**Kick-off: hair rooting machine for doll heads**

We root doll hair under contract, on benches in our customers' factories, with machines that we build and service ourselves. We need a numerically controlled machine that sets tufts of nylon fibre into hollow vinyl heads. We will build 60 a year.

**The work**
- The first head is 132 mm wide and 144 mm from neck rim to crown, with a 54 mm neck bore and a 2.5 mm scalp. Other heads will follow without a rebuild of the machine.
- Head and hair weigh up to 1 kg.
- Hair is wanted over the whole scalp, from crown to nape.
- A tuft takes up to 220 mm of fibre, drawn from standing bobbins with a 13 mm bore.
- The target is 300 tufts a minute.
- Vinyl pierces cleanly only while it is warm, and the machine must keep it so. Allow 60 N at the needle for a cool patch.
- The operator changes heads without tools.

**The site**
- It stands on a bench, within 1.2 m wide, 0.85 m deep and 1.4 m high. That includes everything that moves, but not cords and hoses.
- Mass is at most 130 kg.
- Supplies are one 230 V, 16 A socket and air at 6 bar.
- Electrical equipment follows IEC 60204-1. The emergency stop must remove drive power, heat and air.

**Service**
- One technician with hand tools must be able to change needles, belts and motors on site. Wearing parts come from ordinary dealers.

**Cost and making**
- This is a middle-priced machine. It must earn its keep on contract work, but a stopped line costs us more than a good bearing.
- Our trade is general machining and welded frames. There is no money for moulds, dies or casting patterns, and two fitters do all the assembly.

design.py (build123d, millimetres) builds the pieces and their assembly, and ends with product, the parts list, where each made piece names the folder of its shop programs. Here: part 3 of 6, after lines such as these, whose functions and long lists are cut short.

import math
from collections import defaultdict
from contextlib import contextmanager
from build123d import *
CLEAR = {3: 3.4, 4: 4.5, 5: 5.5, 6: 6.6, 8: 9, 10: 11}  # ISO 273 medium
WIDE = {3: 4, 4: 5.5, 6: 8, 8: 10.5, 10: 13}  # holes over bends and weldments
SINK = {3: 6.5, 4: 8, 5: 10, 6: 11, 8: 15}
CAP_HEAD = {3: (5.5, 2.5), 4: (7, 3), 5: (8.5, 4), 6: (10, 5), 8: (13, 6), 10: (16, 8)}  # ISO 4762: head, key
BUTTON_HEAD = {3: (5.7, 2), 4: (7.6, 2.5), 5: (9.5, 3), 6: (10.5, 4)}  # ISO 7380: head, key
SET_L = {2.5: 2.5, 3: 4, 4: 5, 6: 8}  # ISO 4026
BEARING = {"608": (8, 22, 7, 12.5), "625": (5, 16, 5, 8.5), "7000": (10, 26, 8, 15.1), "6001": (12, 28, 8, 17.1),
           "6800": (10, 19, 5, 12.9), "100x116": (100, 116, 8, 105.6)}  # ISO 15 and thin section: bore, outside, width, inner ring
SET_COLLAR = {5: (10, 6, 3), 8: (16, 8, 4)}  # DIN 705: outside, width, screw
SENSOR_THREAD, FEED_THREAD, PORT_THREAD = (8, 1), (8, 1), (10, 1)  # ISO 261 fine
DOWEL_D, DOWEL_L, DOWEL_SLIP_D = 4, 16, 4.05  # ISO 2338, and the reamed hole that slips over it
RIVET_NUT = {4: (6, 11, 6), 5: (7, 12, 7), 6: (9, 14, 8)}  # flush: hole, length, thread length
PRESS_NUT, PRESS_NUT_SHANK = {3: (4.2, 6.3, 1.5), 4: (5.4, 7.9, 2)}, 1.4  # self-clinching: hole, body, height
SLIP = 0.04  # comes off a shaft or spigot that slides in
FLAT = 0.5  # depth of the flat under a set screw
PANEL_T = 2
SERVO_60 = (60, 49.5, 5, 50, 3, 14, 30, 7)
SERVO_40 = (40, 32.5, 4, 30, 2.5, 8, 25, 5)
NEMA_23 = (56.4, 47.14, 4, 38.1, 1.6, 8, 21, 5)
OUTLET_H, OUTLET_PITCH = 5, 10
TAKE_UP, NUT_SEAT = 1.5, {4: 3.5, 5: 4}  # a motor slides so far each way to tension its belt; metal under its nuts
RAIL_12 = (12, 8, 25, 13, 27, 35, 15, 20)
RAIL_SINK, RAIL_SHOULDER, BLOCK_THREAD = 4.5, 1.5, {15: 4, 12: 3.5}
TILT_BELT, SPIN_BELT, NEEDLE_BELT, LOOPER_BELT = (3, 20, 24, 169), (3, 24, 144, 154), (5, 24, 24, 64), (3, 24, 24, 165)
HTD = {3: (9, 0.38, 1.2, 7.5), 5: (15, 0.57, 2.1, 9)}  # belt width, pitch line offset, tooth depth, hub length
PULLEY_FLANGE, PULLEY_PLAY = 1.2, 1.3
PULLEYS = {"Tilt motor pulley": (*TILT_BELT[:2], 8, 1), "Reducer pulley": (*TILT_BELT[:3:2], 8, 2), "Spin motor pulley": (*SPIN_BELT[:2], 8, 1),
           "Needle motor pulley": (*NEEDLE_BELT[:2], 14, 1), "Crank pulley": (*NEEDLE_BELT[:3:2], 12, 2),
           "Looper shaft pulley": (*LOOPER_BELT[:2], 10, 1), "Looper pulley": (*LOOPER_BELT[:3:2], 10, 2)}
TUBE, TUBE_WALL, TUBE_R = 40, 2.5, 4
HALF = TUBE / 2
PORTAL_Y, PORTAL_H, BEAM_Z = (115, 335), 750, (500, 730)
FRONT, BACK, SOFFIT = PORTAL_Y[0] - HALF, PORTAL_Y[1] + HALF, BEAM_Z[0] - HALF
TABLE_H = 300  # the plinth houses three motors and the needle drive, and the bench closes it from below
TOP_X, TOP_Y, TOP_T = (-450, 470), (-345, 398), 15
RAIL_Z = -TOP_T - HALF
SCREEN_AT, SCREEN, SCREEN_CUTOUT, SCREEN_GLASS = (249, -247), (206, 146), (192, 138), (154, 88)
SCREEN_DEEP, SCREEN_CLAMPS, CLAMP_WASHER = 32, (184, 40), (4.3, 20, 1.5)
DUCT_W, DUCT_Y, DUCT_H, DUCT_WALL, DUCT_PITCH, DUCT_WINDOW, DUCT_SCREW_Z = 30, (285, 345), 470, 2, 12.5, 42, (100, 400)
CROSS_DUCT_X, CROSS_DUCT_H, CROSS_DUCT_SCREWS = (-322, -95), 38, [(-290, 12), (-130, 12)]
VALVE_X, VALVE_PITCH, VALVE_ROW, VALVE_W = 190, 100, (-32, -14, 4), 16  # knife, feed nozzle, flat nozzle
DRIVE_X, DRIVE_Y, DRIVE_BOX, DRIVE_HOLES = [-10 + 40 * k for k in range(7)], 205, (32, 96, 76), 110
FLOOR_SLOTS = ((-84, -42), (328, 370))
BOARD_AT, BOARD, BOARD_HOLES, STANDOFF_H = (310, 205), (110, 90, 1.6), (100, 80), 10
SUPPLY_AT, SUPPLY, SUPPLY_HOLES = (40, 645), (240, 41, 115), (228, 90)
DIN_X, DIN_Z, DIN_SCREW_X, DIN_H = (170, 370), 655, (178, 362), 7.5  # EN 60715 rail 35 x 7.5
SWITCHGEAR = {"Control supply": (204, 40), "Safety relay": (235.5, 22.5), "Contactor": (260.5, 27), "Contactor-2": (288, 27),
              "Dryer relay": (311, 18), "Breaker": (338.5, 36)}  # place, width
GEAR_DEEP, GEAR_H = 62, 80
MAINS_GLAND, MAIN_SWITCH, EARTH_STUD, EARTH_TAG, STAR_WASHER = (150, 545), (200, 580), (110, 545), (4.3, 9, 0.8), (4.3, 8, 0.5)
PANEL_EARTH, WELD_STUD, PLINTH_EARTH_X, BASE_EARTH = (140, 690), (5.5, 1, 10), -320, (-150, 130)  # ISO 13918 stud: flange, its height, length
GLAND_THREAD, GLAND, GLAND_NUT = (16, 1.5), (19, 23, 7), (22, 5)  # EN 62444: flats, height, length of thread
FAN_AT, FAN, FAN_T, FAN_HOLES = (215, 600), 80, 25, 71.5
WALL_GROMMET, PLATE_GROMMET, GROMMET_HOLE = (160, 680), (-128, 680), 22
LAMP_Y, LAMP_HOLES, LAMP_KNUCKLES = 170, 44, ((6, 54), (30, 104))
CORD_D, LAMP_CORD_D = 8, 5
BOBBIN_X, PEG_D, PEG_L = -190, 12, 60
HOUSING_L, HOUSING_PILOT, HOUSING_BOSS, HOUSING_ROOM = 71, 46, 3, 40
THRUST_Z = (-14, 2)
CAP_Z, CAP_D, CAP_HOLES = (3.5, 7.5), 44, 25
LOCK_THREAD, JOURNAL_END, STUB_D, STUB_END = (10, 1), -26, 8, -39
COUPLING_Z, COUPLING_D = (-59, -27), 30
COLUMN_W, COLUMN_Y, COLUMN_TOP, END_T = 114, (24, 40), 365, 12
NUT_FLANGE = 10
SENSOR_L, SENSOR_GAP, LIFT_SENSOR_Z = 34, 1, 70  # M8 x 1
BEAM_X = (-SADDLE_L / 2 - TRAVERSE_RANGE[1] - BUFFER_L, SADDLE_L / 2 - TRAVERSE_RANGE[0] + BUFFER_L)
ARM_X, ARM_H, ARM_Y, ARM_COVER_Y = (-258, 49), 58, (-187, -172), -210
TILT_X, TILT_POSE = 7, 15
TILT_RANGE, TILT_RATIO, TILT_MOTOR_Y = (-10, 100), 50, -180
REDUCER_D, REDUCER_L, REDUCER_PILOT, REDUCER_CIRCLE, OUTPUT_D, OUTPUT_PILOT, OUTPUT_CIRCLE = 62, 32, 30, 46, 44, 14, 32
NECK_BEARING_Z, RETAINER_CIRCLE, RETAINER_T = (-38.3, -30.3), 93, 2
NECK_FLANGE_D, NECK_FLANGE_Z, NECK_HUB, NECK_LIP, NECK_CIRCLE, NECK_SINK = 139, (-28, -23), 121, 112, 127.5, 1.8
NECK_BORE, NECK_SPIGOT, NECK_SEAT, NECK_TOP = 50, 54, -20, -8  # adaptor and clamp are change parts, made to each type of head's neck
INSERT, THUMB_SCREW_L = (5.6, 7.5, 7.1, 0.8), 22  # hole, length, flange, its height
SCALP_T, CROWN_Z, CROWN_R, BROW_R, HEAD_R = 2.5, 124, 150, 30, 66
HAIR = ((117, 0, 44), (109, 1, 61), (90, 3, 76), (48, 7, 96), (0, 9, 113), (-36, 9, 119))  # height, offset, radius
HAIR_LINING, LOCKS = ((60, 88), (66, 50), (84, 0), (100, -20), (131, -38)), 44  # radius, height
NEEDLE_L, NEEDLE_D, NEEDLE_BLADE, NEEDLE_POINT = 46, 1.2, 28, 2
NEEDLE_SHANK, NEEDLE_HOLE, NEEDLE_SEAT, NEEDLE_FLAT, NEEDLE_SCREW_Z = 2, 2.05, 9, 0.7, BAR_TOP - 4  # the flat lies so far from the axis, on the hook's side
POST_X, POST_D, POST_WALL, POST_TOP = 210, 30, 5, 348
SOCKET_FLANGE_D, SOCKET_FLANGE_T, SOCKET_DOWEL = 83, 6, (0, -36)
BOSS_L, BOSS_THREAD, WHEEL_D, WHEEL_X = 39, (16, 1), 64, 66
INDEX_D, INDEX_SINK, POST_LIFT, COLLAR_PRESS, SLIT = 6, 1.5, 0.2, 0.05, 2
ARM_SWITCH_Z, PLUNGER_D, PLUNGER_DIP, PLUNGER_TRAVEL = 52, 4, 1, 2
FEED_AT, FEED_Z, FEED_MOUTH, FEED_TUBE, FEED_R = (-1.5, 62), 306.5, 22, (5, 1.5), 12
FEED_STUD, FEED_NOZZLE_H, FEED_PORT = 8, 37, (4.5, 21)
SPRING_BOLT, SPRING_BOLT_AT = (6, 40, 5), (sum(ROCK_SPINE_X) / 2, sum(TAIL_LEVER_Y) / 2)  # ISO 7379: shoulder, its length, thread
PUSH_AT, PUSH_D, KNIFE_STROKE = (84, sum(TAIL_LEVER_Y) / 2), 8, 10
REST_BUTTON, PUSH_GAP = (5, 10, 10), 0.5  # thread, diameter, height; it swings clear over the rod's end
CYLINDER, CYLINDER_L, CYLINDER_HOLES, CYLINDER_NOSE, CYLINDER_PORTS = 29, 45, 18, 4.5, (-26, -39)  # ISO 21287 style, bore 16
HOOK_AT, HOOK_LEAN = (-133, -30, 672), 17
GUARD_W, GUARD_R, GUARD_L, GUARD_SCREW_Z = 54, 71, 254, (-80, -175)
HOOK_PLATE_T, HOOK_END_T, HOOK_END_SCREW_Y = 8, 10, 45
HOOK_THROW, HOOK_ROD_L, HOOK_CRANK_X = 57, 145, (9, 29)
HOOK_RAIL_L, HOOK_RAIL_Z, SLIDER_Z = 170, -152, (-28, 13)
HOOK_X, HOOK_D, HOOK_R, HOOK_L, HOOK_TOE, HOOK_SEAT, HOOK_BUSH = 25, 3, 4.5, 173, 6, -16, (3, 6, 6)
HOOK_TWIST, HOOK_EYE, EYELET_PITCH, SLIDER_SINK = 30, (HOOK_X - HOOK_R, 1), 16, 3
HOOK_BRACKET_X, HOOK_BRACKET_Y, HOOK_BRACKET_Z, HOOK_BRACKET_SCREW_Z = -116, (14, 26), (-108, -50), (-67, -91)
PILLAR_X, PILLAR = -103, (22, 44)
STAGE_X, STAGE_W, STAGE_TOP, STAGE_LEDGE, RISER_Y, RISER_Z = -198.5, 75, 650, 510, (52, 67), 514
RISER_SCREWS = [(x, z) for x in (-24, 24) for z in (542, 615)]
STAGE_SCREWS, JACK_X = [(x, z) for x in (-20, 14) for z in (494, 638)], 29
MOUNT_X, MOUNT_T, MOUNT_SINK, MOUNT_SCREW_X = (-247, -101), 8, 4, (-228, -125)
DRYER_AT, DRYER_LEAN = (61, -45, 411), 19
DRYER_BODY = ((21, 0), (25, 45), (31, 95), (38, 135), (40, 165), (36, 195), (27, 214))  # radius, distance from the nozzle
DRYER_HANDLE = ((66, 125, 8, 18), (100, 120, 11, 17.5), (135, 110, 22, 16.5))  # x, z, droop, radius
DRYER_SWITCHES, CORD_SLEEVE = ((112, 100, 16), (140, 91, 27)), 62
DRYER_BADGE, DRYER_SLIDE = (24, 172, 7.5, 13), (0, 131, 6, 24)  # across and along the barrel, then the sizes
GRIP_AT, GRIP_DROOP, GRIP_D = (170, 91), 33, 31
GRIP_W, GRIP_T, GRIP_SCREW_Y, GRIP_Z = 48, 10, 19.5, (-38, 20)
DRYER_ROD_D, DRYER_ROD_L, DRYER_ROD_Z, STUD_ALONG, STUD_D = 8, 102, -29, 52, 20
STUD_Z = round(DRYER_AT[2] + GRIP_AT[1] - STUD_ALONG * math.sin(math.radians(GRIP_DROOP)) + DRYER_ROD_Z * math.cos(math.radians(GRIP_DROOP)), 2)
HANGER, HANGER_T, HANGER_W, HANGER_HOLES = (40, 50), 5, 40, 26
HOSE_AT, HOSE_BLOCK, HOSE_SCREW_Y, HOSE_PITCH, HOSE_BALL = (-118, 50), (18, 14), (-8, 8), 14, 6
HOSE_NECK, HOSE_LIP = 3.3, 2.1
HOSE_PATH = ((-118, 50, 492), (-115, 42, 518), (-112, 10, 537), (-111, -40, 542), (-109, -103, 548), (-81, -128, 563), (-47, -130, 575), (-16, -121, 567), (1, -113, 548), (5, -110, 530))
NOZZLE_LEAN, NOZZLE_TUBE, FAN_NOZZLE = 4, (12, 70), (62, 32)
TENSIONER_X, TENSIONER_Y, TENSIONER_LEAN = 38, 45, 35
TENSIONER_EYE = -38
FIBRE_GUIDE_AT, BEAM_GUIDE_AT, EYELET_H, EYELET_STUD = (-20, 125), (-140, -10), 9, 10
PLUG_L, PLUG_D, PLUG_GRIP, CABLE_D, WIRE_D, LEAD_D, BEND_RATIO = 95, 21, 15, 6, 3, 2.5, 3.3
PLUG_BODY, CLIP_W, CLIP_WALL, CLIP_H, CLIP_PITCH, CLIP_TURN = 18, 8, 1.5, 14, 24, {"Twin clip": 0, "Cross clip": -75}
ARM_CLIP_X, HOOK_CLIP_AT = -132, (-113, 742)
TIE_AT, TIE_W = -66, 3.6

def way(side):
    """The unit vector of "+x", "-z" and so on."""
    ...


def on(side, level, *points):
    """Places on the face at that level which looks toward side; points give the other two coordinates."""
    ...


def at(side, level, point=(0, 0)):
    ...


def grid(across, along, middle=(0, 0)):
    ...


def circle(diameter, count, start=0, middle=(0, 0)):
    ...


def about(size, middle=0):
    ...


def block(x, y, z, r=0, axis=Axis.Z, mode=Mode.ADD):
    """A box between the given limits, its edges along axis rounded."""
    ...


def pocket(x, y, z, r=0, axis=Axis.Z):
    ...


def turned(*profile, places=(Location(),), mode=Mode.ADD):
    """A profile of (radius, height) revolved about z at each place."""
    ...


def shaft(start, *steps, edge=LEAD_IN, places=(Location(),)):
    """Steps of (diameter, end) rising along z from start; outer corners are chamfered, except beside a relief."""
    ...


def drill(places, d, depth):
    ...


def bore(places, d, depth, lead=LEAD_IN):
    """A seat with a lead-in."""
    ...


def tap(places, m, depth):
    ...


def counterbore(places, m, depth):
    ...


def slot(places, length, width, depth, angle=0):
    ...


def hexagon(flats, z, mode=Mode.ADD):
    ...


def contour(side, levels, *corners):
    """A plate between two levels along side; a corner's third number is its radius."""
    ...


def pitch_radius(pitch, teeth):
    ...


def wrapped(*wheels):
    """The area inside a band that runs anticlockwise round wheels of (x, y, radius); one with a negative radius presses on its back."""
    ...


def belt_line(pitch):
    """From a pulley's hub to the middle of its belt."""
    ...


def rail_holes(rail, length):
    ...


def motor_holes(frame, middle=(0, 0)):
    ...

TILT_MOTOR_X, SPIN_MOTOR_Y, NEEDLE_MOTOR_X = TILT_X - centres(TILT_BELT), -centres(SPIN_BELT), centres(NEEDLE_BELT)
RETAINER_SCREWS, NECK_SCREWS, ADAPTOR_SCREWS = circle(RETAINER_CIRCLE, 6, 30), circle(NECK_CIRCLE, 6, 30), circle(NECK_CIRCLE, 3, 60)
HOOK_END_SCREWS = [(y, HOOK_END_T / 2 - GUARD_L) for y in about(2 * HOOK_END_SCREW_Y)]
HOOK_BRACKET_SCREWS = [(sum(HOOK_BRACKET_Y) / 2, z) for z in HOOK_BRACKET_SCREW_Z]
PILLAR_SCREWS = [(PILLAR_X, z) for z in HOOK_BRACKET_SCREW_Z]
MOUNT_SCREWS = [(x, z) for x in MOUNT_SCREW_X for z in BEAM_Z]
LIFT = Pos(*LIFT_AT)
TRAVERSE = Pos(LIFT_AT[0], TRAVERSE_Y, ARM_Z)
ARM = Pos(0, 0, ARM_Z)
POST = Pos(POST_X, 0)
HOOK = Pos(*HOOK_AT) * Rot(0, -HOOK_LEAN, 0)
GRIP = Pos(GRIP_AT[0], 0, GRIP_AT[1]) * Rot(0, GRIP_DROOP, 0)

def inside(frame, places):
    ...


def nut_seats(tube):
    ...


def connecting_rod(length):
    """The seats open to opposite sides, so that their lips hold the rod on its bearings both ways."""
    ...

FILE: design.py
def make_hook_end_plate():
    with BuildPart() as plate:
        block((HOOK_PLATE_T, GUARD_W - 2), about(2 * GUARD_R - 1), (-GUARD_L, HOOK_END_T - GUARD_L))
        bore(on("-z", -GUARD_L, (HOOK_X, 0)), HOOK_BUSH[1], HOOK_END_T)
        tap(on("-x", HOOK_PLATE_T, *HOOK_END_SCREWS), 4, 10)
        drill(on("-z", -GUARD_L, *[(HOOK_EYE[0], y) for y in about(EYELET_PITCH, HOOK_EYE[1])]), 4, HOOK_END_T)
    return plate.part


def make_hook_crank():
    with BuildPart() as crank:
        contour("+x", HOOK_CRANK_X, (-12, -30, 6), (12, -30, 6), (12, 10), (7, HOOK_THROW + 7, 6), (-7, HOOK_THROW + 7, 6), (-12, 10))  # the tail offsets part of its unbalance
        bore(on("-x", HOOK_CRANK_X[0]), NEMA_23[5], HOOK_CRANK_X[1])
        tap(on("+x", HOOK_CRANK_X[1], (0, HOOK_THROW)), 5, 8)
        drill(on("+y", 12, (HOOK_CRANK_X[0] + 6, 0)), 4, 12)
    return crank.part


def make_hook_rod():
    return connecting_rod(HOOK_ROD_L)


def make_hook_slider():
    with BuildPart() as slider:
        x = (HOOK_PLATE_T + RAIL_12[3], HOOK_CRANK_X[1])
        block(x, about(30), SLIDER_Z, 3, Axis.X)
        for d, depth in ((CLEAR[3], x[1] - x[0]), (SINK[3], SLIDER_SINK)):
            drill(on("+x", x[1], *grid(RAIL_12[7], RAIL_12[6])), d, depth)
        drill(on("+x", x[1]), 5, x[1] - x[0])
        drill(on("-z", SLIDER_Z[0], (HOOK_X, 0)), HOOK_D + 0.1, HOOK_SEAT - SLIDER_Z[0])
        tap(on("-y", -15, (HOOK_X, HOOK_SEAT - 6)), 4, 18.5)
    return slider.part


def make_draw_hook():
    with BuildPart() as hook:
        with BuildLine(Plane.XZ) as path:
            Line((0, 0), (0, -HOOK_L))
            ThreePointArc((0, -HOOK_L), (-HOOK_R, -HOOK_L - HOOK_R), (-2 * HOOK_R, -HOOK_L))
        with BuildLine(Plane(Pos(-2 * HOOK_R, 0, -HOOK_L) * Rot(0, 0, HOOK_TWIST) * Plane.XZ.location)) as curl:  # a pigtail keeps the fibre in
            ThreePointArc((0, 0), (HOOK_R, HOOK_R), (2 * HOOK_R, 0))
            Line((2 * HOOK_R, 0), (2 * HOOK_R, -HOOK_TOE))
        with BuildSketch():
            Circle(HOOK_D / 2)
        sweep(path=Wire([*path.edges(), *curl.edges()]))
    return hook.part


def make_hook_bracket():
    with BuildPart() as bracket:
        thick = HOOK_BRACKET_Y[1] - HOOK_BRACKET_Y[0]
        block((HOOK_BRACKET_X, 0), HOOK_BRACKET_Y, HOOK_BRACKET_Z)
        counterbore(on("-y", HOOK_BRACKET_Y[0], *PILLAR_SCREWS), 6, thick)
        slot(on("-y", HOOK_BRACKET_Y[0], (-46, sum(HOOK_BRACKET_Z) / 2)), 54, 9, thick)
        tap(on("+x", 0, *HOOK_BRACKET_SCREWS), 6, 14)
    return bracket.part


def make_hook_pillar():
    with BuildPart() as pillar:
        y = (HOOK_BRACKET_Y[1], RISER_Y[0] - HOOK_AT[1])
        block(about(PILLAR[0], PILLAR_X), y, about(PILLAR[1], sum(HOOK_BRACKET_Z) / 2), 3, Axis.Y)
        drill(on("-y", y[0], *PILLAR_SCREWS), CLEAR[6], y[1])
    return pillar.part


def make_riser_plate():
    with BuildPart() as plate:
        thick = RISER_Y[1] - RISER_Y[0]
        block(about(STAGE_W), RISER_Y, (RISER_Z, STAGE_TOP), 2, Axis.Y)
        slot(on("-y", RISER_Y[0], *RISER_SCREWS), 13, CLEAR[6], thick, 90)  # for setting the hook's height
        drill(inside(Pos(-STAGE_X, 0) * HOOK, on("-y", RISER_Y[0] - HOOK_AT[1], *PILLAR_SCREWS)), 6, thick)
    return plate.part


def make_stage_base():
    with BuildPart() as base:
        back = FRONT - MOUNT_T
        block(about(STAGE_W), (RISER_Y[1], back), (SOFFIT, STAGE_TOP))
        block(about(STAGE_W), RISER_Y, (SOFFIT, STAGE_LEDGE))
        counterbore(on("-y", RISER_Y[1], *STAGE_SCREWS), 6, back - RISER_Y[1])
        drill(on("-y", RISER_Y[0], *STAGE_SCREWS), SINK[6], RISER_Y[1] - RISER_Y[0])
        tap(on("-y", RISER_Y[1], *RISER_SCREWS), 6, 12)
        drill(on("-z", SOFFIT, (JACK_X, sum(RISER_Y) / 2)), 6, STAGE_LEDGE - SOFFIT)
        drill(on("-z", SOFFIT, (JACK_X, sum(RISER_Y) / 2)), CLEAR[6], 15)
    return base.part


def make_mounting_plate():
    with BuildPart() as plate:
        face = FRONT - MOUNT_T
        block(MOUNT_X, (face, FRONT), (SOFFIT, PORTAL_H - 2), 3, Axis.Y)
        drill(on("-y", face, *MOUNT_SCREWS), 7.5, MOUNT_T)
        drill(on("-y", face, *MOUNT_SCREWS), 13, MOUNT_SINK)
        drill(on("-y", face, *[(STAGE_X + x, z) for x, z in STAGE_SCREWS]), 6, MOUNT_T)
        bore(on("-y", face, PLATE_GROMMET), GROMMET_HOLE, MOUNT_T)
        drill(on("-y", face, HOOK_CLIP_AT), 3, MOUNT_T)
    return plate.part


# Dryer holder and hose block
def make_dryer_hanger():
    with BuildPart() as hanger:
        block(about(HANGER_W), (0, HANGER[0]), (0, HANGER_T))
        block(about(HANGER_W), (0, HANGER_T), (0, HANGER[1]))
        drill(on("-z", 0, *[(x, HALF) for x in about(HANGER_HOLES)]), CLEAR[5], HANGER_T)
        drill(on("-y", 0, (0, SOFFIT - STUD_Z)), CLEAR[8], HANGER_T)
    return hanger.part


def make_dryer_stud():
    with BuildPart() as stud:
        reach = FRONT - DRYER_AT[1]
        shaft(0, (STUD_D, reach + 12))
        tap(on("-z", 0), 8, 18)
        drill(on("+x", STUD_D / 2, (0, reach)), DRYER_ROD_D + 0.1, STUD_D)
        tap(on("+z", reach + 12), 6, 12)
    return stud.part


def make_dryer_rod():
    with BuildPart() as rod:
        shaft(0, (DRYER_ROD_D, DRYER_ROD_L))
    return rod.part


def make_dryer_saddle():
    with BuildPart() as saddle:
        block(about(GRIP_T), about(GRIP_W), (GRIP_Z[0], -1), 2, Axis.X)
        drill(on("+x", GRIP_T / 2), GRIP_D, GRIP_T)
        drill(on("+x", GRIP_T / 2, (0, DRYER_ROD_Z)), DRYER_ROD_D + 0.1, GRIP_T)
        drill(on("-z", GRIP_Z[0]), 4, DRYER_ROD_Z - GRIP_Z[0])
        tap(on("+z", -1, *[(0, y) for y in about(2 * GRIP_SCREW_Y)]), 4, 11)
    return saddle.part


def make_dryer_strap():
    with BuildPart() as strap:
        block(about(GRIP_T), about(GRIP_W), (1, GRIP_Z[1]))
        drill(on("+x", GRIP_T / 2), GRIP_D, GRIP_T)
        drill(on("+z", GRIP_Z[1], *[(0, y) for y in about(2 * GRIP_SCREW_Y)]), CLEAR[4], GRIP_Z[1])
    return strap.part


def make_hose_mount():
    with BuildPart() as mount:
        reach = PORTAL_Y[0] - HOSE_AT[1]
        block(about(HOSE_BLOCK[0]), (-10, reach + 15), (-HOSE_BLOCK[1], 0), 3)
        drill(on("+z", 0), 10, HOSE_BLOCK[1])  # M10 x 1 port
        drill(on("+z", 0, *[(0, reach + y) for y in HOSE_SCREW_Y]), CLEAR[4], HOSE_BLOCK[1])
    return mount.part


# Standard parts
def make_cap_screw(m, length):
    with BuildPart() as screw:
        shaft(-length, (m, 0), (CAP_HEAD[m][0], m), edge=m / 10)
        hexagon(CAP_HEAD[m][1], (m / 2, m), Mode.SUBTRACT)
    return screw.part


def make_button_screw(m, length):
    with BuildPart() as screw:
        r, high = BUTTON_HEAD[m][0] / 2, 0.55 * m
        with BuildSketch(Plane.XZ):
            with BuildLine():
                Polyline((0.45 * r, high), (0, high), (0, -length), (0.4 * m, -length), (m / 2, m / 10 - length), (m / 2, 0), (r, 0), (r, m / 12))
                RadiusArc((r, m / 12), (0.45 * r, high), -1.2 * r)
            make_face()
        revolve(axis=Axis.Z)
        hexagon(BUTTON_HEAD[m][1], (high / 3, high), Mode.SUBTRACT)
    return screw.part


def make_set_screw(m, length):
    with BuildPart() as screw:
        shaft(-length, (m, 0), edge=m / 10)
        hexagon(m / 2, (-length / 2, 0), Mode.SUBTRACT)
    return screw.part


def make_thumb_screw():
    with BuildPart() as screw:
        shaft(-THUMB_SCREW_L, (4, 0), (7, 3), (10, 11), edge=0.4)
    return screw.part


def make_nut(m, flats, height):
    with BuildPart() as nut:
        hexagon(flats, (0, height))
        drill(on("-z", 0), m, m)
    return nut.part


def make_ring(hole, outside, width):
    """A bush, washer, spacer or bearing ring."""
    with BuildPart() as ring:
        turned((hole / 2, 0), (outside / 2, 0), (outside / 2, width), (hole / 2, width))
    return ring.part


def make_inner_ring(size):
    hole, _, width, race = BEARING[size]
    return make_ring(hole, race, width)


def make_outer_ring(size):
    _, outside, width, race = BEARING[size]
    with BuildPart() as ring:
        r, seal, lip = outside / 2, race / 2 + 0.03, (race + outside) / 4
        turned((seal, 0.3), (lip, 0.3), (lip, 0), (r, 0), (r, width), (lip, width), (lip, width - 0.3), (seal, width - 0.3))
    return ring.part


def make_bush(size):
    return make_ring(size[0] + SLIP, *size[1:])


def make_set_collar(hole):
    outside, width, m = SET_COLLAR[hole]
    with BuildPart() as collar:
        add(make_ring(hole, outside, width))
        drill(on("-x", -outside / 2, (0, width / 2)), m, outside / 2)
    return collar.part


def make_spring_bolt():
    d, length, m = SPRING_BOLT
    with BuildPart() as bolt:
        shaft(-9.5, (m, 0), (d, length), (10, length + 4.5), edge=0.2)
        hexagon(3, (length + 2, length + 4.5), Mode.SUBTRACT)
    return bolt.part


def make_rest_button():
    m, d, high = REST_BUTTON
    with BuildPart() as button:
        with BuildSketch(Plane.XZ):
            with BuildLine():
                rim = (d / 2, high - d * (1 - math.cos(math.radians(30))))
                Polyline((0, high), (0, -2 * m), (m / 2, -2 * m), (m / 2, 0), (d / 2, 0), rim)
                RadiusArc(rim, (0, high), -d)
            make_face()
        revolve(axis=Axis.Z)
    return button.part


def make_weld_stud():
    with BuildPart() as stud:
        shaft(0, WELD_STUD[:2], (4, WELD_STUD[2]), edge=0)
    return stud.part


def make_dowel(d, length):
    with BuildPart() as pin:
        shaft(0, (d, length), edge=d / 10)
    return pin.part


def make_levelling_foot():
    with BuildPart() as foot:
        turned((0, 0), (19, 0), (19, 5), (9, 13), (5, 13), (5, 50), (0, 50))
    return foot.part


def make_tube_cap():
    with BuildPart() as cap:
        room = TUBE - 2 * TUBE_WALL + 0.08
        block(about(TUBE), about(TUBE), (0, 2), TUBE_R)
        block(about(room), about(room), (-4, 0), TUBE_R - TUBE_WALL)
    return cap.part


def make_buffer(m, d, length):
    with BuildPart() as buffer:
        shaft(-2 * m, (m, 0), (d, length), edge=0.4)
    return buffer.part


def make_rivet_nut(m):
    hole, length, threaded = RIVET_NUT[m]
    with BuildPart() as nut:
        shaft(-length, (hole, 0), edge=0)  # without the bulge that setting raises behind the wall
        drill(on("+z", 0), m, length)
        drill(on("+z", 0), hole - 1, length - threaded)
    return nut.part


def make_flanged_nut(m, hole, shank, body, height):
    """A press nut or a threaded insert."""
    with BuildPart() as nut:
        shaft(-shank, (hole, 0), (body, height), edge=0)  # without its knurl
        drill(on("+z", height), m, shank + height)
    return nut.part


def make_press_nut(m):
    return make_flanged_nut(m, PRESS_NUT[m][0], PRESS_NUT_SHANK, *PRESS_NUT[m][1:])


def make_standoff():
    with BuildPart() as standoff:
        hexagon(5.5, (0, STANDOFF_H))
        shaft(-5, (3, 0), edge=0)
        drill(on("+z", STANDOFF_H), 3, 7)
    return standoff.part


# Motors, screws, rails and belts
def make_motor(frame, length):
    side, _, m, pilot, boss, d, _, flange = frame
    with BuildPart() as motor:
        block(about(side), about(side), (-length, 0), 3)
        for x, y in motor_holes(frame):  # room for the screw heads
            pocket((x - math.copysign(m + 0.3, x), 2 * x), (y - math.copysign(m + 0.3, y), 2 * y), (-length, -flange), m)
        for x, y in grid(2 * side - 1, 0)[::2] + grid(0, 2 * side - 1)[:2]:  # seam of the encoder's cap
            pocket(about(side, x), about(side, y), (22 - length, 23 - length))
        shaft(0, (pilot - SLIP, boss), edge=0)
        block(about(22), (side / 2, side / 2 + OUTLET_H), (3 - length, 17 - length), 2, Axis.Y)  # power and encoder leads
        drill(on("+z", 0, *motor_holes(frame)), CLEAR[m], flange)
        drill(on("+z", boss), d + 0.06, boss + 20)
    return motor.part


def make_motor_shaft(frame):
    d, length = frame[5:7]
    with BuildPart() as rotor:
        shaft(-19.9, (d, length))
        pocket((d / 2 - FLAT, d), about(d), (frame[4] + 1, length))
    return rotor.part


def make_coupling():
    with BuildPart() as coupling:
        low, high = COUPLING_Z
        shaft(low, (COUPLING_D, low + 11), (COUPLING_D - 3, high - 11), (COUPLING_D, high))
        drill(on("-z", low), SERVO_60[5], 18.5)
        drill(on("+z", high), STUB_D, high - low)
        drill(on("+x", COUPLING_D / 2, *[(0, z) for z in about(22, (low + high) / 2)]), 6, 4)  # clamp screws
    return coupling.part


def make_lock_nut():
    with BuildPart() as nut:
        shaft(-4, (14.5, 0), edge=0)
        block(about(16), about(16), (-11, -4), 4)
        drill(on("+z", 0), LOCK_THREAD[0], 11)
    return nut.part


def make_ball_screw(nut, end):
    with BuildPart() as screw:
        shaft(STUB_END, (STUB_D, JOURNAL_END), (BEARING["7000"][0], THRUST_Z[1]), (nut[0], end), (BEARING["608"][0], end + 9))
    return screw.part


def make_ball_nut(nut):
    screw, body, length, flange, flats, bolts, m = nut
    with BuildPart() as ball_nut:
        shaft(-NUT_FLANGE, (flange, 0), (body, length - NUT_FLANGE))
        block(about(flange), about(flats), about(2 * length), mode=Mode.INTERSECT)
        drill(on("-z", -NUT_FLANGE), screw, length)
        drill(on("+z", 0, *circle(bolts, 4, 45), *circle(bolts, 2)), CLEAR[m], NUT_FLANGE)
    return ball_nut.part


def rail_bar(rail, length, play):
    with BuildPart() as bar:
        w, h = rail[0] / 2 + play, rail[1]
        half = [(w, -play), (w, 0.45 * h), (w - 1, 0.58 * h), (w - 1, 0.68 * h), (w, 0.8 * h), (w, h + play)]
        contour("+x", about(length), *half, *[(-y, z) for y, z in half[::-1]])
    return bar.part


def make_rail(rail, length):
    with BuildPart() as bar:
        add(rail_bar(rail, length, 0))
        holes = on("+z", rail[1], *[(x, 0) for x in rail_holes(rail, length)])
        drill(holes, 3.5, rail[1])
        drill(holes, 6, RAIL_SINK)
    return bar.part


def make_rail_block(rail):
    high, wide, long = rail[3:6]
    with BuildPart() as carriage:
        block(about(0.64 * long), about(wide), (high / 4, high))
        block(about(long), about(wide - 1), (high / 4, high - 0.5))  # end caps with wipers
        add(rail_bar(rail, long, 0.05), mode=Mode.SUBTRACT)
        drill(on("+z", high, *grid(*rail[6:])), 3, BLOCK_THREAD[rail[0]])
    return carriage.part


def pulley_teeth(pitch, teeth, z):
    r = pitch_radius(pitch, teeth) - HTD[pitch][1]
    with BuildSketch(Plane.XY.offset(z[0])) as wheel:
        Circle(r)
        with PolarLocations(r - HTD[pitch][2] + 0.3 * pitch, teeth):
            Circle(0.3 * pitch, mode=Mode.SUBTRACT)
    extrude(wheel.sketch, amount=z[1] - z[0])


def pulley_hub(pitch, hole):
    return hole + 2 * pitch + 2


def make_pulley(pitch, teeth, hole, flanges):
    with BuildPart() as pulley:
        hub, rim = HTD[pitch][3], pitch_radius(pitch, teeth) + 1.5
        face = about(HTD[pitch][0] + PULLEY_PLAY, belt_line(pitch))
        shaft(0, (pulley_hub(pitch, hole), hub), (2 * rim, face[0]), (hole + 2, face[1]), *[(2 * rim, face[1] + PULLEY_FLANGE)] * (flanges - 1), edge=0)
        pulley_teeth(pitch, teeth, face)
        drill(on("-z", 0), hole, 2 * face[1])
        drill(on("+x", rim, (0, hub / 2)), 4, rim)
    return pulley.part


def make_neck_pulley():
    with BuildPart() as pulley:
        low, top = NECK_BEARING_Z[0], NECK_FLANGE_Z[0]
        pulley_teeth(SPIN_BELT[0], SPIN_BELT[2], (low, top))
        drill(on("+z", top), NECK_HUB, top - low)
        drill(on("+z", top, *NECK_SCREWS, *ADAPTOR_SCREWS), CLEAR[3], top - low)
    return pulley.part


def make_belt(belt, span, *idlers):
    pitch, back = belt[0], 0.4 * belt[0]
    with BuildPart() as band:  # drawn without its teeth
        for grow, mode in ((back, Mode.ADD), (0.02, Mode.SUBTRACT)):
            pulleys = [(x, 0, pitch_radius(pitch, teeth) - HTD[pitch][1] + grow) for x, teeth in zip((0, span), belt[1:3])]
            with BuildSketch():
                add(wrapped(*pulleys, *[(x, y, grow - back - 0.02 - BEARING["625"][1] / 2) for x, y in idlers]))
            extrude(amount=HTD[pitch][0] / 2, both=True, mode=mode)
    return band.part


def make_reducer_housing():
    with BuildPart() as housing:
        shaft(1 - REDUCER_L, (REDUCER_D, 0), (REDUCER_PILOT - SLIP, 5))
        drill(on("-z", 1 - REDUCER_L), OUTPUT_D + 0.1, 13)
        drill(on("+z", 5), SERVO_40[5] + 0.06, REDUCER_L)
        drill(on("+z", 0, *circle(REDUCER_CIRCLE, 6)), 4, 8)
    return housing.part


def make_reducer_output():
    with BuildPart() as flange:
        shaft(-REDUCER_L - 4, (OUTPUT_PILOT - SLIP, -REDUCER_L), (OUTPUT_D, 13.9 - REDUCER_L))
        drill(on("-z", -REDUCER_L, *circle(OUTPUT_CIRCLE, 6)), 5, 10)
    return flange.part


def make_reducer_input():
    with BuildPart() as wave:
        d = SERVO_40[5]
        shaft(14.1 - REDUCER_L, (d, 35))
        pocket((d / 2 - FLAT, d), about(d), (15, 35))
    return wave.part

def make_knife_cylinder():
    with BuildPart() as body:
        block(about(CYLINDER), about(CYLINDER), (-CYLINDER_L, 0), 3)
        drill(on("+z", 0), 8.06, 15)
        block(about(8), (3.03, 5), (-14, 0))  # guides the rod by its flat
        drill(on("+z", -14), 16, 6 + KNIFE_STROKE)
        drill(on("+z", 0, *grid(CYLINDER_HOLES, CYLINDER_HOLES)), 4, 8)
        shaft(0, (9, 12), places=on("+x", CYLINDER / 2 - 1, *[(0, z) for z in CYLINDER_PORTS]))  # push-in fittings
    return body.part


def make_knife_piston():
    with BuildPart() as piston:
        shaft(-20 - KNIFE_STROKE, (15.9, -14 - KNIFE_STROKE), (8, CYLINDER_NOSE), edge=0.3)
        pocket(about(8), (3, 5), (-14 - KNIFE_STROKE, CYLINDER_NOSE))
        drill(on("+z", CYLINDER_NOSE), 4, 10)
    return piston.part


def make_valve_block():
    with BuildPart() as valves:
        block(about(VALVE_PITCH + 14), (0, 4), about(30))
        block(about(VALVE_PITCH - 16), (0, 28), about(30), 2, Axis.Y)
        for x in VALVE_ROW:
            block(about(VALVE_W, x), (2, 26), (-75, -15), 2)
        shaft(0, (26, 36), (20, 58), places=on("-z", -14, (26, 15)))  # the regulator
        block(about(22, 28), (28, 46), about(30), 2, Axis.Y)  # the dump valve
        drill(on("-y", 0, *[(x, 0) for x in about(VALVE_PITCH)]), WIDE[4], 4)
    return valves.part


def make_needle():
    with BuildPart() as needle:
        r, neck = NEEDLE_D / 2, NEEDLE_L - NEEDLE_POINT
        shank, root = NEEDLE_SHANK / 2, NEEDLE_L - NEEDLE_BLADE
        turned((0, -NEEDLE_SEAT), (shank, -NEEDLE_SEAT), (shank, root - 2), (r, root), (r, NEEDLE_L), (0, NEEDLE_L))
        pocket((NEEDLE_FLAT, NEEDLE_SHANK), about(NEEDLE_SHANK), (-NEEDLE_SEAT, 0))
        slope = math.degrees(math.atan(r / NEEDLE_POINT))
        with Locations(*[Rot(0, 0, turn) * Pos(0.02, 0, NEEDLE_L) * Rot(0, -slope, 0) for turn in (60, 180, 300)]):  # three-sided point
            Box(2, 3, 3 * NEEDLE_POINT, align=(Align.MIN, Align.CENTER, Align.CENTER), mode=Mode.SUBTRACT)
        with BuildSketch(Plane.XZ):  # recess under the tongue, and the guide face
            Polygon((r, neck - 2.5 * NEEDLE_POINT), (2 * r, neck - 0.5), (0.7 * r, neck - 0.5), (0.2 * r, neck - 0.1), (-0.1 * r, neck - 0.3), align=None)
        extrude(amount=NEEDLE_D, both=True, mode=Mode.SUBTRACT)
    return needle.part


def make_hand_wheel():
    with BuildPart() as wheel:
        with BuildSketch(Plane.XY.offset(WHEEL_X + 6)) as lobes:
            Circle(WHEEL_D / 2)
            with PolarLocations(WHEEL_D / 2 + 5, 6):
                Circle(11, mode=Mode.SUBTRACT)
            fillet([v for v in lobes.vertices() if math.hypot(v.X, v.Y) > WHEEL_D / 2 - 1], 6)
        extrude(amount=14)
        fillet(wheel.faces().filter_by(Plane.XY).edges(), 4)
        shaft(WHEEL_X, (30, WHEEL_X + 21), (18, WHEEL_X + 28), edge=2)
        apex = (POST_D - INDEX_D) / 2 - INDEX_SINK
        turned((0, apex + 1), (1, apex + 1), (5, apex + 5), (5, WHEEL_X), (0, WHEEL_X))
    return wheel.part


# Electrical parts
def make_sensor(length):
    with BuildPart() as sensor:
        shaft(0, (8, length), (5, length + 5), edge=0.3)
    return sensor.part


def make_arm_switch():
    with BuildPart() as switch:
        shaft(PLUNGER_TRAVEL + 0.5, (SENSOR_THREAD[0], SENSOR_L), (5, SENSOR_L + 5), edge=0.3)
        drill(on("-z", 0), PLUNGER_D + 0.06, 8)
        drill(on("-z", 8), PLUNGER_D + 1.6, 2 + PLUNGER_TRAVEL)
    return switch.part


def make_switch_plunger():
    with BuildPart() as plunger:
        shaft(PLUNGER_D / 2, (PLUNGER_D, 8), (PLUNGER_D + 1.5, 10), edge=0)
        with Locations((0, 0, PLUNGER_D / 2)):
            Sphere(PLUNGER_D / 2)
    return plunger.part


def make_touch_screen():
    with BuildPart() as screen:
        block(about(SCREEN[0]), about(SCREEN[1]), (0, 4), 6)
        chamfer(screen.faces().sort_by(Axis.Z)[-1].edges(), 2)
        block(about(SCREEN_CUTOUT[0] - 0.5), about(SCREEN_CUTOUT[1] - 0.5), (-SCREEN_DEEP, 0), 6)
        drill(on("-z", -SCREEN_DEEP, *grid(*SCREEN_CLAMPS)), CLAMP_WASHER[1] + 2, SCREEN_DEEP - TOP_T)
        drill(on("-z", -TOP_T, *grid(*SCREEN_CLAMPS)), 4, 9)
        pocket(about(SCREEN_GLASS[0] + 24), about(SCREEN_GLASS[1] + 28), (3.4, 4), 3)
        pocket(about(SCREEN_GLASS[0]), about(SCREEN_GLASS[1]), (2, 4))
    return screen.part


def make_screen_glass():
    with BuildPart() as glass:
        block(about(SCREEN_GLASS[0]), about(SCREEN_GLASS[1]), (2, 3))
    return glass.part


def make_button_head(hole, collar, head, height):
    with BuildPart() as button:
        shaft(-12, (int(hole), 0), (collar, height / 3), (min(head, collar) - 4, height / 2), (head, height), edge=0)
        fillet(button.edges().sort_by(Axis.Z)[-1], height / 4)
    return button.part


def make_selector(hole, collar, head, height):
    with BuildPart() as selector:
        add(make_button_head(hole, collar, head, height))
        with Locations(Rot(0, 0, 45)):
            Box(head, 4, height + 7, align=(Align.CENTER, Align.CENTER, Align.MIN))
    return selector.part


def make_contact_block(hole, deep):
    with BuildPart() as contacts:
        shaft(-10, (hole + 6, -PANEL_T), edge=0)
        block(about(hole + 6), about(hole + 6), (-deep, -10), 3)
        drill(on("+z", 0), int(hole), 14)
    return contacts.part


def make_drive():
    with BuildPart() as drive:
        wide, long, high = DRIVE_BOX
        block(about(wide), about(DRIVE_HOLES + 10), (0, 3), 2)
        block(about(wide), about(long), (0, high), 1)
        for k in range(8):  # cooling ribs
            pocket((wide / 2 - 6, wide), about(long), about(4, 10 + 8 * k))
        block((-12, 2), (long / 2, long / 2 + 3), (12, high - 4))  # plug-in terminals
        drill(on("+z", 3, *[(0, y) for y in about(DRIVE_HOLES)]), CLEAR[4], 3)
    return drive.part


def make_drive_supply():
    with BuildPart() as supply:
        block(about(SUPPLY[0]), (-3, 0), about(SUPPLY[2]))
        block(about(SUPPLY[0] - 26), (-SUPPLY[1], 0), about(SUPPLY[2]), 2, Axis.X)
        drill(on("+y", 0, *grid(*SUPPLY_HOLES)), CLEAR[4], 3)
    return supply.part


def make_din_rail():
    with BuildPart() as rail:
        half = [(0, 13.5), (1 - DIN_H, 13.5), (1 - DIN_H, 17.5), (-DIN_H, 17.5), (-DIN_H, 12.5), (-1, 12.5)]
        contour("+x", DIN_X, *half, *[(y, -z) for y, z in half[::-1]])
        drill(on("+y", 0, *[(x, 0) for x in DIN_SCREW_X]), WIDE[4], 1)
    return rail.part


def make_switchgear(name):
    with BuildPart() as module:
        wide = about(SWITCHGEAR[name][1])
        block(wide, (12 - GEAR_DEEP, -3), about(GEAR_H), 2, Axis.X)
        block(wide, (-GEAR_DEEP, -3), about(45), 2, Axis.X)
        pocket(wide, (-DIN_H, 1 - DIN_H), about(35))
        pocket(wide, (-DIN_H, 0), about(34))  # latches behind the rail's edges
    return module.part


def make_fan():
    with BuildPart() as fan:
        block(about(FAN), about(FAN), (0, FAN_T), 4)
        drill(on("+z", FAN_T), FAN - 4, FAN_T)
        shaft(1, (32, FAN_T - 1))
        with Locations(*[Rot(0, 0, 360 * k / 7) * Pos(26.8, 0, FAN_T / 2) * Rot(55, 0, 0) for k in range(7)]):
            Box(24, 20, 1.2)
        drill(on("+z", FAN_T, *grid(FAN_HOLES, FAN_HOLES)), CLEAR[4], FAN_T)
    return fan.part


def make_grommet(hole, wall, cable):
    with BuildPart() as grommet:
        r = hole / 2
        turned((cable / 2, 2), (r + 2, 2), (r + 2, 0), (r, 0), (r, -wall), (r + 0.5, -wall), (r - 0.5, -wall - 2), (cable / 2, -wall - 2))
    return grommet.part


def make_cable_gland():
    flats, high, threaded = GLAND
    with BuildPart() as gland:  # tightened on its cord
        shaft(-threaded, (GLAND_THREAD[0], 8), (flats - 1, high), edge=1)
        hexagon(flats, (0, 4))
        hexagon(flats, (8, high - 6))
        drill(on("+z", high), CORD_D, high + threaded)
    return gland.part


def make_slot_grommet():
    with BuildPart() as grommet:
        long = FLOOR_SLOTS[0][1] - FLOOR_SLOTS[0][0]
        block(about(long + 6), about(DUCT_W + 6), (0, 1.5), 7)
        block(about(long), about(DUCT_W), (-PANEL_T, 0), 4)
        block(about(long + 1), about(DUCT_W - 1), (-PANEL_T - 1.5, -PANEL_T), 4)
        pocket(about(long - 3), about(DUCT_W - 3), about(10), 3)
    return grommet.part


def make_inline_plug():
    with BuildPart() as plug:
        shaft(-PLUG_L / 2 + 3, (13, -32), (PLUG_BODY, -8), (15, 8), (PLUG_BODY, 32), (13, PLUG_L / 2 - 3))
        drill(on("+z", PLUG_L / 2) + on("-z", -PLUG_L / 2), CABLE_D, PLUG_GRIP)
    return plug.part


def make_plug_nuts():
    with BuildPart() as nuts:
        with BuildSketch():
            RegularPolygon(PLUG_D / 2, 12, major_radius=False, rotation=15)
            Circle(7.5, mode=Mode.SUBTRACT)
        extrude(amount=8, both=True)
        end = PLUG_L / 2
        turned((6.5, 32), (PLUG_BODY / 2, 32), (PLUG_BODY / 2, end - 6), (5.5, end), (CABLE_D / 2, end), (CABLE_D / 2, end - 3), (6.5, end - 3), places=(Location(), Rot(180, 0, 0)))
    return nuts.part


def clip_jaws(seat):
    """Jaws round the seat's x, open toward its z."""
    with BuildPart() as jaws:
        with Locations(at("+x", -CLIP_W / 2)):
            add(make_ring(PLUG_BODY, PLUG_BODY + 2 * CLIP_WALL, CLIP_W))
        pocket(about(CLIP_W), about(2 * PLUG_BODY), (3, PLUG_BODY))
    with Locations(seat):
        add(jaws.part)


def make_plug_clip():
    with BuildPart() as clip:
        block(about(CLIP_W), about(10), (0, CLIP_H - PLUG_BODY / 2 - 0.1))
        clip_jaws(Pos(0, 0, CLIP_H))
        drill(on("+z", CLIP_H), CLEAR[3], CLIP_H)
        drill(on("+z", CLIP_H), 6, CLIP_H - CLIP_WALL)
    return clip.part


def make_twin_clip(turn):
    with BuildPart() as clip:
        shaft(PLUG_BODY / 2 + 0.1, (6, CLIP_PITCH - PLUG_BODY / 2 - 0.1), edge=0)
        clip_jaws(Rot(180, 0, 0))
        clip_jaws(Pos(0, 0, CLIP_PITCH) * Rot(0, 0, turn))
    return clip.part


def make_cable_tie():
    with BuildPart() as tie:
        side, wide = NEMA_23[0], about(TIE_W)
        block(about(side + 2), about(side + 2), wide, 4)
        block((-side / 2 - 4, -side / 2), (12, 18), about(TIE_W + 2))
        pocket(about(side), about(side), wide, 3)
    return tie.part


def make_wiring_duct():
    with BuildPart() as duct:
        y = about(DUCT_Y[1] - DUCT_Y[0])
        block((0, DUCT_W), y, (0, DUCT_H))
        pocket((DUCT_WALL, DUCT_W), (y[0] + DUCT_WALL, y[1] - DUCT_WALL), (0, DUCT_H))
        with Locations(*[(DUCT_W / 2, 0, DUCT_WINDOW + DUCT_PITCH * k) for k in range(1, int((DUCT_H - DUCT_WINDOW) / DUCT_PITCH))]):
            Box(9, 2 * y[1], 5, mode=Mode.SUBTRACT)
        pocket((DUCT_WALL, DUCT_W), y, (0, DUCT_WINDOW))  # fingers broken out for the cables
        drill(on("-x", 0, *[(side, z) for side in about(2 * PORTAL_Y[1] - sum(DUCT_Y)) for z in DUCT_SCREW_Z]), WIDE[4], DUCT_WALL)
    return duct.part


def make_duct_lid():
    with BuildPart() as lid:
        deep = DUCT_Y[1] - DUCT_Y[0]
        block((DUCT_W - 5, DUCT_W + 1.5), about(deep + 3), (0, DUCT_H))
        pocket((0, DUCT_W), about(deep), (0, DUCT_H))
    return lid.part


def make_cross_duct():
    with BuildPart() as duct:
        block(CROSS_DUCT_X, (-DUCT_W, 0), about(CROSS_DUCT_H))
        pocket(CROSS_DUCT_X, (1 - DUCT_W, -DUCT_WALL), about(CROSS_DUCT_H - 2 * DUCT_WALL))
        pocket(CROSS_DUCT_X, (-DUCT_W, -DUCT_WALL), (6, CROSS_DUCT_H / 2 - DUCT_WALL))
        drill(on("+y", 0, *CROSS_DUCT_SCREWS), WIDE[4], DUCT_WALL)
    return duct.part


def make_work_lamp():
    with BuildPart() as lamp:
        block(about(TUBE), about(LAMP_HOLES + 16), (0, 6), 10)
        turned((0, 6), (16, 6), (12, 16), (10, 40), (0, 40))
        for x, z in LAMP_KNUCKLES:
            shaft(-13, (36, 13), (12, 18), edge=2, places=on("-y", 0, (x, z)))
        foot, elbow = (Vector(x, 0, z) for x, z in LAMP_KNUCKLES)
        shaft(0, (16, (elbow - foot).length + 35), places=[Plane(foot, z_dir=elbow - foot).location])
        head = Plane(elbow + (elbow - foot).normalized() * 38, z_dir=(-0.2, -1, -0.3)).location
        turned((0, -22), (14, -22), (18, 20), (30, 55), (27, 55), (0, 50), places=[head])
        drill(on("+z", 6, *[(0, y) for y in about(LAMP_HOLES)]), CLEAR[4], 6)
    return lamp.part


def make_hair_dryer():
    with BuildPart() as dryer:
        barrel, (mouth, _), (back, length) = Rot(0, DRYER_LEAN, 0), DRYER_BODY[0], DRYER_BODY[-1]
        with BuildSketch(Plane(barrel * Plane.XZ.location)):
            with BuildLine():
                Spline(*DRYER_BODY)
                Polyline((back, length), (back - 4, length + 5), (0, length + 5), (0, 14), (mouth - 2, 14), (mouth - 2, 0), (mouth, 0))
            make_face()
        revolve(axis=Axis(barrel))
        for r in (5, 10, 15, 20):  # rings of the inlet's and the outlet's grille
            turned((r - 2.5, 0), (r, 0), (r, -3), (r - 2.5, -3), places=inside(barrel, on("+z", length + 5) + on("-z", 14) * (r < 18)), mode=Mode.SUBTRACT)
        for x, z, droop, r in DRYER_HANDLE:
            with BuildSketch(Plane(Pos(x, 0, z) * Rot(0, droop, 0) * at("+x", 0))):
                Circle(r)
        with BuildSketch(Plane(GRIP * at("+x", -GRIP_T))):
            Circle(GRIP_D / 2)
        loft()
        turned((0, -GRIP_T), (GRIP_D / 2, -GRIP_T), (GRIP_D / 2, 28), (12, 33), (7, 33), (4.5, CORD_SLEEVE), (0, CORD_SLEEVE), places=[GRIP * at("+x", 0)])
        with Locations(GRIP * Pos(54, 0, 13) * Rot(90, 0, 0)):  # hanging loop
            Torus(9.5, 2)
        with Locations(*[Pos(x, 0, z) * Rot(0, droop, 0) for x, z, droop in DRYER_SWITCHES]):
            Box(20, 10, 12)
        for (x, along, wide, long), outline in ((DRYER_BADGE, Ellipse), (DRYER_SLIDE, Rectangle)):  # raised oval and slide switch
            place, normal = dryer.part.find_intersection_points(Axis(barrel * at("+y", -2 * back, (x, along))))[0]
            with BuildSketch(Plane(place, Axis(barrel).direction.cross(normal), normal)):
                outline(wide, long)
            extrude(amount=1.5, both=True)
    return dryer.part


# Air line
def hose_socket(height):
    with Locations((0, 0, height)):
        Sphere(HOSE_BALL + 0.02, mode=Mode.SUBTRACT)
    drill(on("+z", height), 5, 2 * height)


def make_hose_segment():
    with BuildPart() as segment:
        Sphere(HOSE_BALL)
        turned((0, 3), (HOSE_NECK, 3), (HOSE_NECK, 6), (HOSE_BALL + 2, HOSE_PITCH - 2), (HOSE_BALL + 1, HOSE_PITCH + HOSE_LIP), (0, HOSE_PITCH + HOSE_LIP))
        hose_socket(HOSE_PITCH)
    return segment.part


def make_hose_nipple():
    with BuildPart() as nipple:
        high = HOSE_PATH[0][2] - SOFFIT
        hexagon(15, (0, 5))
        shaft(-6, (10, 5), (2 * HOSE_BALL + 2.5, high + HOSE_LIP), edge=0)
        hose_socket(high)
    return nipple.part


def make_nozzle_adaptor():
    with BuildPart() as adaptor:
        Sphere(HOSE_BALL)
        turned((0, 3), (HOSE_NECK, 3), (HOSE_NECK, 6), (8, 10), (8, NOZZLE_TUBE[0]), (0, NOZZLE_TUBE[0]))
        drill(on("+z", NOZZLE_TUBE[0]), 5, 30)
    return adaptor.part


def make_nozzle_tube():
    with BuildPart() as tube:
        start, end = NOZZLE_TUBE
        turned((3, start), (7.5, start), (7.5, end - 24), (4.5, end - 20), (4.5, end), (3, end))
    return tube.part


def make_flat_nozzle():
    with BuildPart() as nozzle:
        half, long = FAN_NOZZLE[0] / 2, FAN_NOZZLE[1]
        contour("+y", about(12), (-7, 0), (7, 0), (half, long - 14, 4), (half, long, 2), (-half, long, 2), (-half, long - 14, 4))
        fillet(nozzle.faces().filter_by(Axis.Y).edges(), 1.5)
        drill(on("-z", 0), 6, long - 10)
        pocket(about(2 * half - 6), about(1.5), (long - 13, long))
    return nozzle.part


def make_push_in_fitting():
    with BuildPart() as fitting:
        hexagon(13, (0, 6))
        shaft(-6, (10, 6), (12, 14), edge=0)
        drill(on("+z", 14), CABLE_D + 0.2, 20)
    return fitting.part


def make_bulkhead_union():
    with BuildPart() as union:
        hexagon(19, (0, 5))
        shaft(-26, (14, 0), (12, 12))
        drill(on("+z", 12), CABLE_D + 0.2, 38)
    return union.part


def make_fibre_guide():
    with BuildPart() as guide:
        shaft(3 - EYELET_H, (1.6, -2), (7, 0), (4, EYELET_STUD), edge=0)
        with Locations(at("-y", 0, (0, -EYELET_H))):
            Torus(3, 1.1)
    return guide.part


def make_feed_nozzle():
    with BuildPart() as nozzle:
        high, reach = FEED_PORT
        shaft(-FEED_STUD, (FEED_THREAD[0], 0), (12, FEED_NOZZLE_H - 8), (7, FEED_NOZZLE_H))
        shaft(0, (8, reach), places=on("+y", 0, (0, high)))  # swivelling push-in fitting
        drill(on("+z", FEED_NOZZLE_H), FEED_TUBE[0] - 2 * FEED_TUBE[1], FEED_NOZZLE_H + FEED_STUD)
        drill(on("+y", reach, (0, high)), 2.5, reach)
    return nozzle.part


def make_fibre_tensioner():
    with BuildPart() as tensioner:
        reach, lean = TENSIONER_Y - PORTAL_Y[0], Rot(0, TENSIONER_LEAN, 0)
        block(about(14), (reach - 5, 15), (-3, 0), 3)
        arm = Pos(0, reach, -1) * lean
        shaft(TENSIONER_EYE + 4.5, (3, -16), (9, 44), places=[arm])
        for along in (14, 38):  # two pairs of sprung discs with their nuts
            shaft(0, (6, 6), (17, 8), (6, 8.5), (17, 10.5), (8, 18), (12, 24), edge=0, places=[arm * at("-y", 0, (0, along))])
        with Locations(arm * at("+x", 0, (0, TENSIONER_EYE))):  # eyelet with the break sensor
            Torus(4.5, 1.8)
        drill(on("+z", 0, *[(0, y) for y in HOSE_SCREW_Y]), CLEAR[4], 3)
    return tensioner.part


# The work
def make_bobbin():
    with BuildPart() as bobbin:
        r = PEG_D / 2 + 0.5
        turned((r, 0), (18, 0), (18, 10), (34, 22), (28, 100), (12, 110), (r, 110))
    return bobbin.part


def skull(less, mode=Mode.ADD):
    """The head's outside, or with the scalp taken off, its inside."""
    sin = (HEAD_R - BROW_R) / (CROWN_R - BROW_R)
    cos, neck = math.sqrt(1 - sin ** 2), NECK_SPIGOT / 2 + SCALP_T - less
    brow = ((CROWN_R - less) * sin, CROWN_Z - CROWN_R + (CROWN_R - less) * cos)
    temple = (HEAD_R - less, CROWN_Z - CROWN_R + (CROWN_R - BROW_R) * cos)
    with BuildSketch(Plane.XZ) as half:
        with BuildLine():
            RadiusArc((0, CROWN_Z - less), brow, CROWN_R - less)
            RadiusArc(brow, temple, BROW_R - less)
            TangentArc(temple, (neck, less - 4), tangent=(0, -1))
            Polyline((neck, less - 4), (neck, NECK_SEAT), (0, NECK_SEAT), (0, CROWN_Z - less))
        make_face()
    revolve(half.sketch.faces(), Axis.Z, mode=mode)


def make_doll_head():
    with BuildPart() as head:
        skull(0)
        skull(SCALP_T, Mode.SUBTRACT)
    return head.part


def make_doll_hair():
    with BuildPart() as hair:
        for z, offset, r in HAIR:
            with BuildSketch(Plane.XY.offset(z)):
                depths = [0.075 + 0.02 * math.sin(1.7 * k) if k % 2 else 0.02 + 0.02 * math.sin(1.15 * k) for k in range(2 * LOCKS)]
                Polygon(*[(offset + x * (1 - d), y * (1 - d)) for (x, y), d in zip(circle(2 * r, 2 * LOCKS, 1), depths)], align=None)
        loft()
        turned((0, HAIR_LINING[0][1]), *HAIR_LINING, (0, HAIR_LINING[-1][1]), mode=Mode.SUBTRACT)
        skull(-0.04, Mode.SUBTRACT)
    return hair.part


# Every copy's place and body, in the order of assembly
PLACES, BODIES, JOINS, ORDER = defaultdict(list), defaultdict(list, frame=[]), [], [[]]
TABLE = Pos(0, 0, TABLE_H)
HERE = Location()


def point(place):
    """A place in the product's frame."""
    return [round(v, 3) for v in (TABLE * place).position]


def toward(place, side="+z"):
    return [round(v, 6) for v in (place * Pos(way(side))).position - place.position]


def copy(piece, place, body="frame"):
    PLACES[piece].append(TABLE * place)
    BODIES[body].append(f"{piece}-{len(PLACES[piece])}")
    return BODIES[body][-1]


def step(names, place, side="+z", travel=80, then=()):
    """The way out of its place is toward side; then lists further moves."""
    out = toward(place, side)
    ORDER[-1].append({"put": names, **({"path": [[travel * v for v in out], *then]} if then else {"from": out, "travel": travel})})
    return names


def put(piece, place=HERE, body="frame", side="+z", travel=80, then=(), **joins):
    """One copy that comes from its own side; joins are given as press=other copy."""
    name = step([copy(piece, place, body)], place, side, travel, then)[0]
    for kind, others in joins.items():
        JOINS.extend([name, other, kind] for other in ([others] if isinstance(others, str) else others))
    return name


def put_all(piece, places, body="frame", side="+z", travel=80, then=()):
    return step([copy(piece, place, body) for place in places], places[0], side, travel, then)


def screws(m, length, places, body="frame", kind="Cap", then=()):
    """Cap screws are grade 12.9. All but the earth screws are set with medium-strength thread lock."""
    return put_all(f"{kind} screw M{m}x{length}", places, body, travel=length + 4, then=then)


def button_screws(m, length, places, body="frame", then=()):
    return screws(m, length, places, body, "Button", then)


def set_screw(m, tip, body="frame", then=()):
    return screws(m, SET_L[m], [tip * Pos(0, 0, SET_L[m])], body, "Set", then)


def dowels(places, holder, body="frame"):
    """Pins that stand half out of the holder's face."""
    JOINS.extend([pin, holder, "press"] for pin in put_all("Dowel pin", [place * Pos(0, 0, -DOWEL_L / 2) for place in places], body, travel=20))


def rivet_nuts(*tubes):
    """They are set after the welded frame is coated."""
    for tube in tubes:
        for k, place in enumerate(PLACES[tube], 1):
            for m, seats in nut_seats(tube):
                JOINS.extend([nut, f"{tube}-{k}", "crimp"] for nut in put_all(f"Rivet nut M{m}", inside(TABLE.inverse() * place, seats), travel=20))


def press_nuts(m, places, sheet):
    JOINS.extend([nut, sheet, "press"] for nut in put_all(f"Press nut M{m}", places, travel=10))


def earth(place, length=6):
    """On bare metal: the coat is masked here. With no length, a nut on a stud."""
    put("Toothed washer", place, travel=20)
    put("Earth tag", place * Pos(0, 0, STAR_WASHER[2]), travel=20)
    seat = place * Pos(0, 0, STAR_WASHER[2] + EARTH_TAG[2])
    return button_screws(4, length, [seat]) if length else put("Nut M4", seat, travel=20)


def gland(place, then=()):
    put("Cable gland", place, travel=30, then=then)
    put("Gland nut", place * at("-z", -PANEL_T), travel=30)


def set_collar(hole, place, body):
    """Gives the place of its screw's tip."""
    put(f"Set collar {hole}", place, body, "-x", 40)
    return place * at("-x", -hole / 2, (0, SET_COLLAR[hole][1] / 2))


@contextmanager
def group(name, place=HERE, side="+z", travel=300, then=()):
    """What is built on the bench, and then fitted as one."""
    ORDER.append([])
    yield
    steps = ORDER.pop()
    ORDER[-1].append({"group": name, "steps": steps})
    step(["@" + name], place, side, travel, then)


def bearing(size, place, housing, bodies, side="+z"):
    """The outer ring is pressed into its housing, or with none named is clamped by a cap; inner rings slide on."""
    outer, _ = step([copy(f"Bearing {size} {ring} ring", place, body) for ring, body in zip(("outer", "inner"), bodies)], place, side, 60)
    if housing:
        JOINS.append([outer, housing, "press"])


def motor(axis, frame, place, bodies, length):
    step([copy(f"{axis} motor", place, bodies[0]), copy(f"{axis} motor shaft", place, bodies[1])], place, "-z")
    screws(frame[2], length, inside(place, on("-z", -frame[7], *motor_holes(frame))), bodies[0])


def motor_nuts(frame, place, body):
    put_all(f"Nut M{frame[2]}", inside(place, on("+z", NUT_SEAT[frame[2]], *motor_holes(frame))), body, travel=30)


def pulley(piece, place, body):
    pitch, _, hole, _ = PULLEYS[piece]
    put(piece, place, body, travel=50)
    set_screw(4, place * at("+x", hole / 2 - FLAT, (0, HTD[pitch][3] / 2)), body)


def belt(piece, sizes, hub, body="frame"):
    # An endless belt is laid round the driven pulley, slid onto the open end of the other, and tensioned by the motor's slots or the idler
    ORDER[-1].append({"put": [copy(piece, hub * Pos(0, 0, belt_line(sizes[0])), body)], "in_place": "wound"})


def rail(piece, sizes, length, place, blocks, bodies, screw):
    _, *carriages = step([copy(f"{piece} rail", place, bodies[0]), *[copy(f"{piece} rail block", place * Pos(x, 0), bodies[1]) for x in blocks]], place)
    for covered in (False, True):
        holes = [(x, 0) for x in rail_holes(sizes, length) if covered == any(abs(x - middle) < sizes[5] / 2 + 4 for middle in blocks)]
        screws(3, screw, inside(place, on("+z", sizes[1] - RAIL_SINK, *holes)), bodies[0])
    ORDER[-1][-1]["aside"] = dict.fromkeys(carriages, [-math.copysign(min(100, length / 2 + 2), blocks[0]) * v for v in toward(place, "+x")])  # slid along the rail


def sensor(piece, axis, body, depth):
    put(piece, SENSORS[axis], body, travel=depth + 4)
    put("Sensor nut", SENSORS[axis] * Pos(0, 0, depth), body, travel=35)


def motor_housing(axis, place, bodies, grip):
    """The housing with its matched pair of angular contact bearings, which the lock nut preloads, screwed to a plate through that grip."""
    with group(f"{axis} motor housing", place, "-z", 100):
        put("Motor housing", place, bodies[0])
        for z in (THRUST_Z[0], sum(THRUST_Z) / 2):
            bearing("7000", place * Pos(0, 0, z), None, bodies)
        put("Bearing cap", place, bodies[0])
        screws(3, 10, inside(place, on("+z", CAP_Z[1], *grid(CAP_HOLES, CAP_HOLES))), bodies[0])
    screws(5, 5 * round(grip / 5) + 10, inside(place, on("+z", grip, *motor_holes(SERVO_60))), bodies[0])


def direct_drive(axis, place, bodies, journal):
    put("Bearing lock nut", place * Pos(0, 0, THRUST_Z[0]), bodies[1], "-z")
    put("Shaft coupling", place, bodies[1], "-z", clamp=[journal, f"{axis} motor shaft-1"])
    motor(axis, SERVO_60, place * Pos(0, 0, -HOUSING_L), bodies, 16)


UNDER = Pos(0, 0, RAIL_Z)
FLIP = Rot(180, 0, 0)
BEHIND, FORWARD, UPWARD = (0, 400, 0), (0, -600, 0), (0, 0, 400)
LIFT_DRIVE, LOOPER_DRIVE = LIFT, POST * Pos(0, 0, -SOCKET_FLANGE_T)
TRAVERSE_DRIVE = TRAVERSE * at("+x", BEAM_X[0] - END_T) * Rot(0, 0, 180)
TILT_DRIVE, REDUCER = (ARM * at("-y", y, (x, 0)) for x, y in ((TILT_MOTOR_X, TILT_MOTOR_Y), (TILT_X, ARM_Y[1])))
TILT_DRIVE *= Rot(0, 0, 180)
